We need a flanged linear bushing for the people who build label printers and small packing machines. They slide heads and tables on pairs of hardened 8 mm h6 shafts (60 HRC), with strokes up to 400 mm, and want something they can screw on and forget between services. We expect to sell 100,000 a year. It has to cost us no more than about €5 to make.

Their plates are already drilled: a 15 H7 bore, with four tapped M3 holes round it on a 24 mm circle, at the corners of a square. There's room for 28 x 28 mm on the front of the plate, square with the holes, and 6 mm of depth including screw heads. The whole bushing can be 50 mm long and weigh 50 g at most. Some plates are thin, so the body may stick out of the back with nothing round it. The mounting face must be square to the shaft within 0.03 mm, or paired shafts bind.

At rest it must take 700 N at the middle of the body, from any side, because nobody will line it up with the load. Separately, it must take a 3 N m tilting moment. In normal running it carries about 100 N, should slide with less than 5 N at that load, and should last 2,000 km. Expect paper dust and -10 to +70 °C. Grease has to stay inside, away from the labels.

The designer's answer:

**What the brief comes down to**

The shaft, plate bore and screw circle are fixed. Between an 8 mm shaft and a 15 mm body there are 3.5 mm a side for everything that carries load. The hard cases are 700 N from the worst side, 3 N m of tilt, and 700 N on a body held only by its flange.

**Rolling over 400 mm in a 50 mm body**

1. **Recirculating balls.** A plain bush with a friction coefficient of 0.1 needs 10 N to slide under 100 N, twice the limit. Balls in a simple cage roll easily, but the cage moves half the stroke, 200 mm, and runs out of a 50 mm body. Balls that return through the sleeve have no end of stroke.

2. **2 mm balls.** They put the tracks on a 12 mm circle and leave a 1.5 mm sleeve wall there. ISO 14728-2 allows 47.4 N on each ball, at 5300 MPa of contact pressure. With 2.5 mm balls and the same return path, the wall over the return grooves would fall to 0.4 mm. With 1.5 mm balls, the allowed load falls with the square of the combined radius (0.69 against 0.89 mm) to 28 N. The same track length holds 22 of them, which carry only about 620 N.

3. **Two ball sets in line.** Each track is 16.5 mm long and carries 8.25 balls on average. One set bears 8.25 x 47.4 = 391 N, which is too little. Two bear 782 N straight over one track, the worst direction. For tilt, let ball load rise with distance from the middle: the average ball carries 47.4 x 10.7 / 18.95 = 26.8 N, so each set gives 221 N, and 21.4 mm between sets makes 4.7 N m. A single set gives about 1.1 N m. The bushing comes out 45 mm long.

**Getting the balls back past the shaft**

4. **Flat oval circuits.** Each retainer has four ovals with turns of 1.4 mm radius. An oval lies in a flat plane beside the shaft, so moving sideways lifts the ball centres from 5.0 to 5.5 mm radius. Returning balls clear the shaft by about 0.5 mm. The loop is 39.6 mm long and holds 19 balls, which leaves at most 1.6 mm free, less than one ball. There are 152 balls in all.

5. **Slots of 1.75 mm.** A 2 mm ball reaches the shaft through the slot but can't fall out when the shaft is withdrawn.

6. **Two short retainers, not one long one.** Each is 21.3 mm long, in acetal. The bore needs draft from its middle to both ends. At 0.5° a double-length retainer would thin the floor under the return run from 0.35 to 0.26 mm at the run's outer end. Four keys, midway between the return grooves, let a retainer go in either way round.

7. **Sleeve in 100Cr6, hardened to about 60 HRC.** Four return grooves, 13.2 mm across, and four keyways run straight out through the 12.7 mm mouths, so a broach can pass through. Each track end falls away by 0.015 mm over 0.6 mm, then ramps out, so balls take up load gently.

**A flange that holds the body by one end**

8. **Square, 25 x 25 x 5 mm.** A round flange of 28 mm can't contain 6 mm counterbores on a 24 mm circle, which reach 30 mm. Filling the room at 28 x 28 x 6 mm would add about 11 g and use up the 50 g limit. Counterbores 3.1 mm deep sink the M3 heads and leave 1.9 mm beneath them.

9. **A separate flange, copper brazed on.** One piece would need 32 mm bar: 284 g of bearing steel for a 32 g body. The cost aim speaks against that. Welding risks cracks in such high-carbon steel. Pressing a flange onto a finished sleeve would squeeze the front tracks, which run 1.45 mm under it. So the flange is brazed first, then the pair is hardened and ground. Copper melts well above the hardening heat. C10C has too little carbon to harden through, so the flange stays tough.

10. **Strength with the body free.** The weakest section is the grinding neck, 14.7 mm across and 17 mm from the load. Counting the bore as 13.2 mm all round, 700 x 17 / 109 mm³ = 109 MPa, far below this steel's yield at 60 HRC, over 1,500 MPa. The braze is 4.3 mm long and sees 700 x 20.25 / (π x 7.49² x 4.3) = 19 MPa of shear, where sound copper joints bear over 100 MPa. The two far screws take about 290 N each (12,250 / (2 x 21)), well below an M3's preload of about 2 kN.

**Closing the ends within the sleeve**

11. **One groove at each end for ring and seal.** It is 13.3 mm across and 1.3 mm wide. A split spring-steel ring, 0.4 mm thick, stops the retainer. Outside it, the bead of a nitrile seal snaps into the same groove. The lip is 0.1 mm a side smaller than the shaft and stops 0.05 mm inside the end face.

12. **Room for heat.** From 20 to 70 °C the two retainers outgrow the steel by about 0.2 mm (42.6 x 50 x 98e-6). End float takes 0.1 mm. The seal beads bear on the groove's edge with a slope and give for the rest.

**Making 100,000 a year**

- Sleeve: turned from tube, broached, tumbled. The body and the flange's seat are ground in one holding after brazing, which is what makes them square. The neck gives the wheel its run-out.
- Flange: cold forged, then turned, milled and drilled. Its corners keep their turning marks.
- Retainer: injection moulded, with a slide for each oval and core pins from both ends. The gate sits in a recess, so its stub touches nothing.
- Ring and seal washer: stamped from strip.
- Seal: compression moulded onto its primed steel washer.
- Bought: 2 mm bearing balls, one size grade in each bushing.

**Putting it together**

1. Press the flange onto the soft sleeve until flush (0.02 mm tight), then braze, harden, grind, wash and demagnetise.
2. Fill each retainer with counted balls and hold them in with a loading sleeve.
3. Push one retainer in from the front, keys in keyways.
4. Close a ring through a funnel into its groove.
5. Push in a seal, lip outward, then repeat steps 3 to 5 from the tail.
6. Run on a gauge shaft, grease and pack.

**Check against the brief**

- Screw pattern: met, four 3.5 mm holes on a 24 mm circle, in a square.
- Shaft and bore: 8 and 15 mm match, but the fits to h6 and H7 aren't shown; limits for tracks and body must be set.
- Room: met, at 25 x 25 mm (28 x 28 allowed), 5 mm in front of the plate with heads sunk (6), and 45 mm overall (50).
- Mass: met, about 40 g of 50 g.
- 700 N from any side, body free: to be tested. In the worst direction, with only 8 balls of each set on the track, the balls bear 758 N (16 x 47.4) if they share it evenly. That margin is only 8%, and a free body bends a little, which loads some balls more than others. Work out those loads before release; if any passes 47.4 N, the tracks must grow into the 5 mm of length left.
- 3 N m tilt: met, 4.7 N m by the working above.
- Squareness 0.03 mm: to be tested; the grinding aims at 0.02 mm. The shaft follows the tracks, so these must run true to the body.
- 2,000 km at 100 N: to be tested. An estimated dynamic rating of 430 N gives 50 x 4.3³ = 3,975 km, if it is greased about every 100 km. There's no grease port in the model, so the shaft must come out each time. Ask the buyer if services come that often: if so, a port would spare that work; if not, it needs a built-in store of oil.
- Sliding under 5 N: to be tested; estimated at about 3 N, mostly seal drag.
- -10 to +70 °C: to be tested.
- Dust out, grease in: to be tested. The seals are the only guard, so gritty machines need bellows.
- €5: not costed; parts, brazing, grinding and assembly have yet to be priced. The brazed flange, stamped rings and identical retainers serve it.

Weak spots still open: the ring is strained by an estimated 0.8% as it passes the mouth and may lose a little of its 0.2 mm preload; if samples sit loose, it needs a narrower section. The retainer's thin floors need careful moulding, and a filling study before the tool is cut. A worn bushing is replaced whole.

design.py (build123d, millimetres) builds the pieces and their assembly, and ends with product, the parts list, where each made piece names the folder of its shop programs. Its other words: bodies: what moves as one, the first standing still; joins: how the copies of a body hold; joints: a tree, each at 0 in the pose drawn; flexible: thin and springy; followers: pushed along until they touch; order: each copy with the way it comes from, and how far; show: about six seconds of the product at work; stands: false if it is held, hung or bolted down; mounted: what a wall, door or bench holds; pushed: stays until it is moved on; part_of: the larger machine; yearly: how many are made in a year; spec: the ratings, loads, sizes and flows of such a product.

FILE: design.py
from math import asin, atan2, degrees, radians, sqrt, tan

from build123d import *


SHAFT_D = 8  # LM8 rod, g6 or h6, which belongs to the machine

# Sleeve
BODY_D = 15  # goes into an LM8 seat, H7
LENGTH = 45
TAIL_R = 0.6
EDGE = 0.1  # edge break at the mouths and on each side of the seam in the flange's face
NECK_DEPTH = 0.15  # run-out for the grinding wheel behind the flange
NECK_R = 1.5
NECK_GAP = 0.5  # from the flange's seat to the neck's middle
MOUTH_D = 12.7  # the bore keeps this size beyond the ramps of the tracks
MOUTH_L = 0.35
MOUTH_LEAD = 0.2
END_GROOVE_D = 13.3  # takes the ring and the seal's bead
END_GROOVE_W = 1.3
RETURN_D = 13.2  # over the four return grooves, which run out through the mouths
RETURN_GROOVE_R = 3
RETURN_CLOCK = 60  # degrees round the flange; the rating holds at any angle
TRACK_L = 16.5  # 2 x 8.25 balls at 47.4 N each (ISO 14728-2) bear 780 N on one track
CROWN = 0.015  # ground into each end of a track, so that a ball takes up its load gently
CROWN_L = 0.6
RAMP_L = 0.6  # leads the balls and the retainer in
KEYWAY_W = 1
KEYWAY_DEPTH = 0.3
KEYWAY_CORNER = 0.15

# Flange
FLANGE_W = 25
FLANGE_T = 5
FLAT_CHAMFER = 0.3
CORNER_D = 32
CORNER_CHAMFER = 0.5
RIDGES = 12  # left on the corners by the lathe's coarse feed
RIDGE_PITCH = 0.33
RIDGE_H = 0.03
RIDGE_R = 0.4
FLANGE_BORE = BODY_D - 0.02  # a light press, as copper brazing wants
LEAD_IN = 0.2
LEAD_IN_L = 0.6
BOLTS = 4
BOLT_CIRCLE = 24
BOLT_D = 3.5  # for ISO 4762 M3 screws
CBORE_D = 6
CBORE_DEPTH = 3.1
CBORE_CHAMFER = 0.3

# Ball circuits: each is a flat oval, laid so that its turns lift the balls off the shaft
BALL_D = 2
BALL_PITCH = 2.01
LOAD_BALLS, RETURN_BALLS, TURN_BALLS = 7, 8, 2  # in the two straights and in each turn: 19 a loop
CIRCUITS = 4
RUN_L = 15.4
TURN_R = 1.4
RETURN_LIFT = 0.5
LOAD_R = (SHAFT_D + BALL_D) / 2
OVAL_Y = ((LOAD_R + RETURN_LIFT) ** 2 - LOAD_R ** 2) / (4 * TURN_R)
OVAL_H = sqrt(LOAD_R ** 2 - (OVAL_Y - TURN_R) ** 2)
RETURN_ANGLE = degrees(atan2(OVAL_Y + TURN_R, OVAL_H))
KEY_ANGLE = RETURN_ANGLE + 180 / CIRCUITS  # midway between the grooves: a retainer works either way round
TRACK_D = SHAFT_D + 2 * BALL_D

# Retainer
RETAINER_PLAY = 0.08  # a side, all round the sleeve's bore
RETAINER_D = TRACK_D - 2 * RETAINER_PLAY
RETAINER_BORE = 8.15  # at its middle
DRAFT = 0.5
RETAINER_L = 21.3
END_FLOAT = 0.1  # between the two
RECESS_W = 1.4  # across one end, between two circuits: the gate lies on its floor
RECESS_DEPTH = 0.5  # keeps the gate's vestige off the seal and the other retainer
RECESS_DRAFT = 10
SPIGOT_D = 10.8  # the walls that turn the balls stand inside the ring, which leaves the tracks their length
SPIGOT_L = 0.35
RETAINER_CHAMFER = 0.2  # leads the shaft in
POCKET_AT = (2.9, 4.3)  # inner corner of the pockets that even out the walls between the circuits
POCKET_L = 19
POCKET_R = 0.3
KEY_L = 19  # round-ended, so that the keys find their ways
CHANNEL_W = 2.2
WALL_H = 0.3  # of the thin walls in and across an oval, over the balls' centres
SLOT_W = 1.75  # narrower than a ball
SLOT_TURN = 140  # degrees of each turn before its floor closes

# Retaining ring, drawn free
RING_D = END_GROOVE_D + 0.2  # presses into its groove
RING_T = 0.4
RING_BORE = 11.2
RING_GAP = 2.8
RING_CORNER = 0.4

# Seal, drawn free, and its washer. The bead's rear slope bears on the groove's edge: it draws the seal home,
# holds the ring against the retainer, and gives when the retainers grow with heat
SEAL_T = 0.65
RIM_H = 0.95
RIM_W = 0.3
RIM_ROOT_D = 11.2
BEAD_D = END_GROOVE_D + 0.3
BEAD_LEAD = 0.35
BEAD_LAND = 0.1
BEAD_ROOT_D = MOUTH_D - 0.1
LIP_BORE = SHAFT_D - 0.2
LIP_TIP_D = 8.8
LIP_ROOT_D = 9.6
LIP_H = 0.4
LIP_LAND = 0.25
LIP_RELIEF_D = 8.6
PILOT_H = 0.1  # depth of the pocket that centres the washer in the mould
WASHER_D = 11.8
WASHER_BORE = 10
WASHER_T = 0.3

# Places along the axis, from the sleeve's middle
END_Z = LENGTH / 2
SEAT_Z = END_Z - FLANGE_T
GROOVE_Z = END_Z - MOUTH_L - END_GROOVE_W
SET_Z = (RETAINER_L + END_FLOAT) / 2
RING_Z = SET_Z + RETAINER_L / 2 - SPIGOT_L
SEAL_Z = RING_Z + RING_T
TRACK_FROM, TRACK_TO = SET_Z - TRACK_L / 2, SET_Z + TRACK_L / 2
TRACK = [(TRACK_D / 2 + CROWN, TRACK_FROM - CROWN_L), (TRACK_D / 2, TRACK_FROM),
         (TRACK_D / 2, TRACK_TO), (TRACK_D / 2 + CROWN, TRACK_TO + CROWN_L)]
RAMP_FROM, RAMP_TO = TRACK_FROM - CROWN_L - RAMP_L, TRACK_TO + CROWN_L + RAMP_L


def return_grooves(play=0):
    """Section of the sleeve's return grooves and, with play, of the retainer's lobes that lie in them."""
    with BuildSketch() as grooves:
        with PolarLocations(RETURN_D / 2 - RETURN_GROOVE_R, CIRCUITS, RETURN_ANGLE):
            Circle(RETURN_GROOVE_R - play)
    return grooves.sketch


def broached_section():
    with BuildSketch() as section:
        add(return_grooves())
        with PolarLocations(0, CIRCUITS // 2, KEY_ANGLE, 180):
            RectangleRounded(TRACK_D + 2 * KEYWAY_DEPTH, KEYWAY_W, KEYWAY_CORNER)
    return section.sketch


def make_sleeve():
    mouth, groove = MOUTH_D / 2, END_GROOVE_D / 2
    with BuildPart() as sleeve:
        with BuildSketch(Plane.XZ) as wall:
            with BuildLine():
                Polyline((BODY_D / 2, 0), (mouth, 0), (mouth, RAMP_FROM), *TRACK, (mouth, RAMP_TO), (mouth, GROOVE_Z),
                         (groove, GROOVE_Z), (groove, END_Z - MOUTH_L), (mouth, END_Z - MOUTH_L),
                         (mouth, END_Z - MOUTH_LEAD), (mouth + EDGE, END_Z), (BODY_D / 2, END_Z), close=True)
            make_face()
            mirror(about=Plane.XZ)
            tail, front = wall.vertices().group_by(Axis.X)[-1].sort_by(Axis.Y)
            fillet(tail, TAIL_R)
            chamfer(front, EDGE)
            with Locations((BODY_D / 2 - NECK_DEPTH + NECK_R, SEAT_Z - NECK_GAP)):
                Circle(NECK_R, mode=Mode.SUBTRACT)
        revolve(axis=Axis.Z)
        extrude(broached_section(), amount=END_Z, both=True, mode=Mode.SUBTRACT)
    return sleeve.part


def make_flange():
    """The face that seats on the machine is at z = 0."""
    bore, rim = FLANGE_BORE / 2, CORNER_D / 2
    with BuildPart() as square:
        Box(FLANGE_W, FLANGE_W, 2 * FLANGE_T)
        chamfer(square.edges().group_by(Axis.Z)[-1], FLAT_CHAMFER)
    with BuildPart() as flange:
        with BuildSketch(Plane.XZ) as section:
            with BuildLine():
                Polyline((bore + LEAD_IN, 0), (rim, 0), (rim, FLANGE_T), (bore + EDGE, FLANGE_T),
                         (bore, FLANGE_T - EDGE), (bore, LEAD_IN_L), close=True)
            make_face()
            chamfer(section.vertices().group_by(Axis.X)[-1], CORNER_CHAMFER)
            with Locations((rim - RIDGE_H + RIDGE_R, FLANGE_T / 2)), GridLocations(0, RIDGE_PITCH, 1, RIDGES):
                Circle(RIDGE_R, mode=Mode.SUBTRACT)
        revolve(axis=Axis.Z)
        add(square, mode=Mode.INTERSECT)
        with Locations((0, 0, FLANGE_T)), PolarLocations(BOLT_CIRCLE / 2, BOLTS, 180 / BOLTS):
            CounterBoreHole(BOLT_D / 2, CBORE_D / 2, CBORE_DEPTH)
            CounterSinkHole(CBORE_D / 2, CBORE_D / 2 + CBORE_CHAMFER, CBORE_DEPTH, 90)
    return flange.part


def ball_channel():
    """The room of one circuit, open toward +x; the slotted load run is the one toward -y."""
    plane = Plane.YZ.shift_origin((0, OVAL_Y - TURN_R, 0)).offset(OVAL_H)
    with BuildPart() as channel:
        with BuildLine(plane) as oval:
            run = Line((0, -RUN_L / 2), (0, RUN_L / 2))
            turn = JernArc(run @ 1, (0, 1), TURN_R, -180)
            back = Line(turn @ 1, (2 * TURN_R, -RUN_L / 2))
            JernArc(back @ 1, (0, -1), TURN_R, -180)
        with BuildSketch(Plane.XY.offset(-RUN_L / 2)), Locations((OVAL_H - BALL_D / 2 + CHANNEL_W, OVAL_Y - TURN_R)):
            SlotCenterToCenter(CHANNEL_W, CHANNEL_W)
        sweep(path=oval.wire())
        with BuildSketch(plane.offset(WALL_H)), Locations((TURN_R, 0)):
            Rectangle(2 * TURN_R, RETAINER_L)
        extrude(amount=CHANNEL_W)
        with BuildSketch(plane):
            with BuildLine() as slot:
                run = Line((0, -RUN_L / 2), (0, RUN_L / 2))
                JernArc(run @ 1, (0, 1), TURN_R, -SLOT_TURN)
                JernArc(run @ 0, (0, -1), TURN_R, SLOT_TURN)
            SlotArc(slot.wire(), SLOT_W)
        extrude(amount=-CHANNEL_W)
    return channel.part


def retainer_bore():
    """One half of it, from the middle to the chamfered end."""
    top = RETAINER_L / 2
    end = RETAINER_BORE / 2 + top * tan(radians(DRAFT))
    with BuildPart() as bore:
        with BuildSketch(Plane.XZ):
            Polygon((0, 0), (RETAINER_BORE / 2, 0), (end, top - RETAINER_CHAMFER), (end + RETAINER_CHAMFER, top),
                    (0, top), align=None)
        revolve(axis=Axis.Z)
    return bore.part


def gate_recess():
    with BuildPart() as recess:
        with BuildSketch(Plane.XY.offset(RETAINER_L / 2 - RECESS_DEPTH)):
            Rectangle(RETAINER_D / 2, RECESS_W, KEY_ANGLE, align=(Align.MIN, Align.CENTER))
        extrude(amount=RECESS_DEPTH, taper=-RECESS_DRAFT)
    return recess.part


def make_retainer():
    with BuildPart() as pocket:
        with Locations(POCKET_AT):
            Box(RETAINER_D, RETAINER_D, POCKET_L, align=(Align.MIN, Align.MIN, Align.CENTER))
        fillet(pocket.edges(), POCKET_R)
    with BuildPart() as retainer:
        with BuildSketch():
            Circle(RETAINER_D / 2)
            add(return_grooves(RETAINER_PLAY))
        extrude(amount=RETAINER_L / 2 - SPIGOT_L, both=True)
        Cylinder(SPIGOT_D / 2, RETAINER_L)
        with BuildSketch(*[Plane.YZ.rotated((0, 0, KEY_ANGLE + i * 360 / CIRCUITS)) for i in range(CIRCUITS)]):
            SlotOverall(KEY_L, KEYWAY_W - 2 * RETAINER_PLAY, rotation=90)
        extrude(amount=RETAINER_D / 2 + KEYWAY_DEPTH)
        bore, channel = retainer_bore(), ball_channel()
        add([bore, bore.mirror(Plane.XY), gate_recess()], mode=Mode.SUBTRACT)
        with PolarLocations(0, CIRCUITS):
            add([channel, pocket.part], mode=Mode.SUBTRACT)
    return retainer.part


def make_retaining_ring():
    with BuildPart() as ring:
        with BuildSketch() as outline:
            Circle(RING_D / 2)
            Circle(RING_BORE / 2, mode=Mode.SUBTRACT)
            Rectangle(RING_D, RING_GAP, align=(Align.MIN, Align.CENTER), mode=Mode.SUBTRACT)
            fillet(outline.vertices(), RING_CORNER)
        extrude(amount=RING_T)
    return ring.part


def make_seal_washer():
    with BuildPart() as washer:
        with BuildSketch():
            Circle(WASHER_D / 2)
            Circle(WASHER_BORE / 2, mode=Mode.SUBTRACT)
        extrude(amount=WASHER_T)
    return washer.part


def make_seal():
    rim, bead, tip = MOUTH_D / 2, BEAD_D / 2, SEAL_T + LIP_H
    with BuildPart() as seal:
        with BuildSketch(Plane.XZ):
            with BuildLine():
                Polyline((WASHER_D / 2, PILOT_H), (BEAD_ROOT_D / 2, PILOT_H), (bead, BEAD_LEAD),
                         (bead, BEAD_LEAD + BEAD_LAND), (rim, RIM_H), (rim - RIM_W, RIM_H), (RIM_ROOT_D / 2, SEAL_T),
                         (LIP_ROOT_D / 2, SEAL_T), (LIP_TIP_D / 2, tip), (LIP_BORE / 2, tip),
                         (LIP_BORE / 2, tip - LIP_LAND), (LIP_RELIEF_D / 2, 0), (WASHER_D / 2, 0), close=True)
            make_face()
        revolve(axis=Axis.Z)
        add(make_seal_washer(), mode=Mode.SUBTRACT)
    return seal.part


def make_ball():
    with BuildPart() as ball:
        Sphere(BALL_D / 2)
    return ball.part


def ball_row(count):
    return [Pos(0, -TURN_R, (i - (count - 1) / 2) * BALL_PITCH) for i in range(count)]


def ball_turn(start):
    return [Pos(0, 0, RUN_L / 2) * Rot(-start - i * TURN_PITCH, 0, 0) * Pos(0, -TURN_R) for i in range(TURN_BALLS)]


TILT = degrees(atan2((FLANGE_W - BODY_D) / 2, LENGTH - FLANGE_T - TAIL_R))
POSE = Rot(0, 90 - TILT, 0) * Pos(-FLANGE_W / 2, 0, -SEAT_Z)
FRONT = Plane(POSE).z_dir
TRACKS = POSE * Rot(0, 0, RETURN_CLOCK - RETURN_ANGLE)
ENDS = [POSE, POSE * Rot(180, 0, 0)]  # the tail is closed like the front
SETS = [TRACKS * Pos(0, 0, z) for z in (SET_Z, -SET_Z)]
OVALS = [place * Rot(0, 0, i * 360 / CIRCUITS) * Pos(OVAL_H, OVAL_Y) for place in SETS for i in range(CIRCUITS)]

# A loop has two halves, each a row and the turn after it: first the load row, then the return row.
# The nearer ball of each turn still lies on the track, which makes nine under load
HALVES = [oval * Rot(angle, 0, 0) for oval in OVALS for angle in (0, 180)]
TURN_START = degrees(((LOAD_BALLS + 1) * BALL_PITCH - RUN_L) / 2 / TURN_R)
TURN_PITCH = 2 * degrees(asin(BALL_PITCH / 2 / TURN_R))
FILLS = [ball_row(LOAD_BALLS) + ball_turn(TURN_START),
         ball_row(RETURN_BALLS) + ball_turn(180 - TURN_START - TURN_PITCH)] * len(OVALS)

if __name__ == "__main__":
    retainer, ball, ring = make_retainer(), make_ball(), make_retaining_ring()
    washer, seal = make_seal_washer(), make_seal()
    assembly = Compound(children=[
        TRACKS * make_sleeve(),  # Sleeve-1
        POSE * Pos(0, 0, SEAT_Z) * make_flange(),  # Flange-1
        *[place * retainer for place in SETS],  # Retainer
        *[half * place * ball for half, fill in zip(HALVES, FILLS) for place in fill],  # Ball
        *[end * Pos(0, 0, RING_Z) * ring for end in ENDS],  # Retaining ring
        *[end * Pos(0, 0, SEAL_Z) * washer for end in ENDS],  # Seal washer
        *[end * Pos(0, 0, SEAL_Z) * seal for end in ENDS],  # Seal
    ])

BALLS = [[f"Ball-{sum(map(len, FILLS[:h])) + i + 1}" for i in range(len(fill))] for h, fill in enumerate(FILLS)]
TURNS = [f"turn {h + 1}" for h in range(len(HALVES))]
ROWS = ["load rows", "return rows"]
ROW_RANGE, TURN_RANGE = [-0.8, 0.8], [-45, 45]


def circulation(name, kind, at, axis, travel):
    return {"name": name, "type": kind, "on": "bushing", "moves": name, "at": at, "axis": axis, "range": travel}


def fill_end(n, way):
    """Assembly steps for one end of the sleeve: filled retainer, ring, seal."""
    halves = range((n - 1) * 2 * CIRCUITS, n * 2 * CIRCUITS)
    loading = [{"put": [name], "from": Plane(HALVES[h]).x_dir, "travel": 5} for h in halves for name in BALLS[h]]
    return [{"group": f"ball set {n}", "steps": [{"put": [f"Retainer-{n}"]}, *loading]},
            {"put": [f"@ball set {n}"], "from": way, "travel": 25},
            {"put": [f"Retaining ring-{n}"], "from": way, "travel": 5},
            {"group": f"seal {n}", "steps": [{"put": [f"Seal washer-{n}"]},
                                             {"put": [f"Seal-{n}"], "from": way, "travel": 3}]},
            {"put": [f"@seal {n}"], "from": way, "travel": 5}]


# The shaft rolls the load rows either way; they push one turn, that the return rows, and those the other turn
ONWARD = [(turn, [half[-TURN_BALLS], half[-TURN_BALLS - 1]]) for turn, half in zip(TURNS, BALLS)]
BACK = [(turn, [BALLS[h][-1], BALLS[h - 1 if h % 2 else h + 1][0]]) for h, turn in enumerate(TURNS)]
PUSHES = [*ONWARD[::2], ("return rows", [BALLS[1][0], BALLS[0][-1]]), *ONWARD[1::2],
          *BACK[1::2], ("return rows", [BALLS[1][RETURN_BALLS - 1], BALLS[1][RETURN_BALLS]]), *BACK[::2]]
OVER_A_TRACK = (OVALS[0] * Pos(0, -TURN_R)).position - SETS[0].position

product = {
    "name": "Long square-flange linear ball bushing, 8 mm",
    "yearly": 100000,
    "part_of": "linear guide",
    "pieces": {
        "Sleeve": {"folder": "sleeve", "material": "bearing steel 100Cr6", "finish": "steel"},
        "Flange": {"folder": "flange", "material": "cold-heading steel C10C", "finish": "steel"},
        "Retainer": {"folder": "retainer", "material": "acetal (POM)", "finish": "black plastic"},
        "Ball": {"bought": f"BALL {BALL_D}"},
        "Retaining ring": {"folder": "retaining_ring", "material": "spring steel", "finish": "steel", "flexible": True},
        "Seal washer": {"folder": "seal_washer", "material": "steel DC01", "finish": "steel"},
        "Seal": {"folder": "seal", "material": "rubber NBR", "finish": "black rubber"},
    },
    "bodies": {"bushing": ["Sleeve-1"],
               **{row: [name for half in BALLS[k::2] for name in half[:-TURN_BALLS]] for k, row in enumerate(ROWS)},
               **{turn: half[-TURN_BALLS:] for turn, half in zip(TURNS, BALLS)}},
    # The flange is pressed on flush and copper brazed in a furnace; the two are then hardened and ground as one
    "joins": [["Flange-1", "Sleeve-1", "braze"],
              *[[f"Retaining ring-{n}", "Sleeve-1", "snap"] for n in (1, 2)],
              *[[f"Seal-{n}", f"Seal washer-{n}", "overmould"] for n in (1, 2)],
              *[[f"Seal-{n}", "Sleeve-1", "snap"] for n in (1, 2)]],
    "joints": [*[circulation(row, "slide", POSE.position, way, ROW_RANGE) for row, way in zip(ROWS, (FRONT, -FRONT))],
               *[circulation(turn, "hinge", (half * Pos(0, 0, RUN_L / 2)).position, -Plane(half).x_dir, TURN_RANGE)
                 for turn, half in zip(TURNS, HALVES)]],
    "followers": [{"joint": joint, "between": pair, "pushed": True} for joint, pair in PUSHES],
    # A loading sleeve set against the mouth keeps the balls in a retainer as it is pushed home, a funnel closes each
    # ring and each seal's bead, and each seal is moulded onto its washer rather than put on it
    "order": [{"group": "body", "steps": [{"put": ["Sleeve-1"]}, {"put": ["Flange-1"], "from": FRONT, "travel": 10}]},
              {"put": ["@body"]}, *fill_end(1, FRONT), *fill_end(2, -FRONT)],
    "show": [{"move": {"load rows": ROW_RANGE[1]}, "seconds": 2, "steady": True},
             {"move": {"load rows": ROW_RANGE[0]}, "seconds": 4, "steady": True}],
    "stands": False,
    "mounted": ["Flange-1"],
    "spec": {"size": [LENGTH, FLANGE_W, FLANGE_W], "grams": 40,
             "loads": [{"on": "Sleeve-1", "newtons": 780, "way": OVER_A_TRACK.normalized(),
                        "at": POSE.position + OVER_A_TRACK.normalized() * MOUTH_D / 2}],
             "mates": [["Sleeve-1", "linear bush LM8"], ["Flange-1", f"PCD {BOLT_CIRCLE}"]]},
}
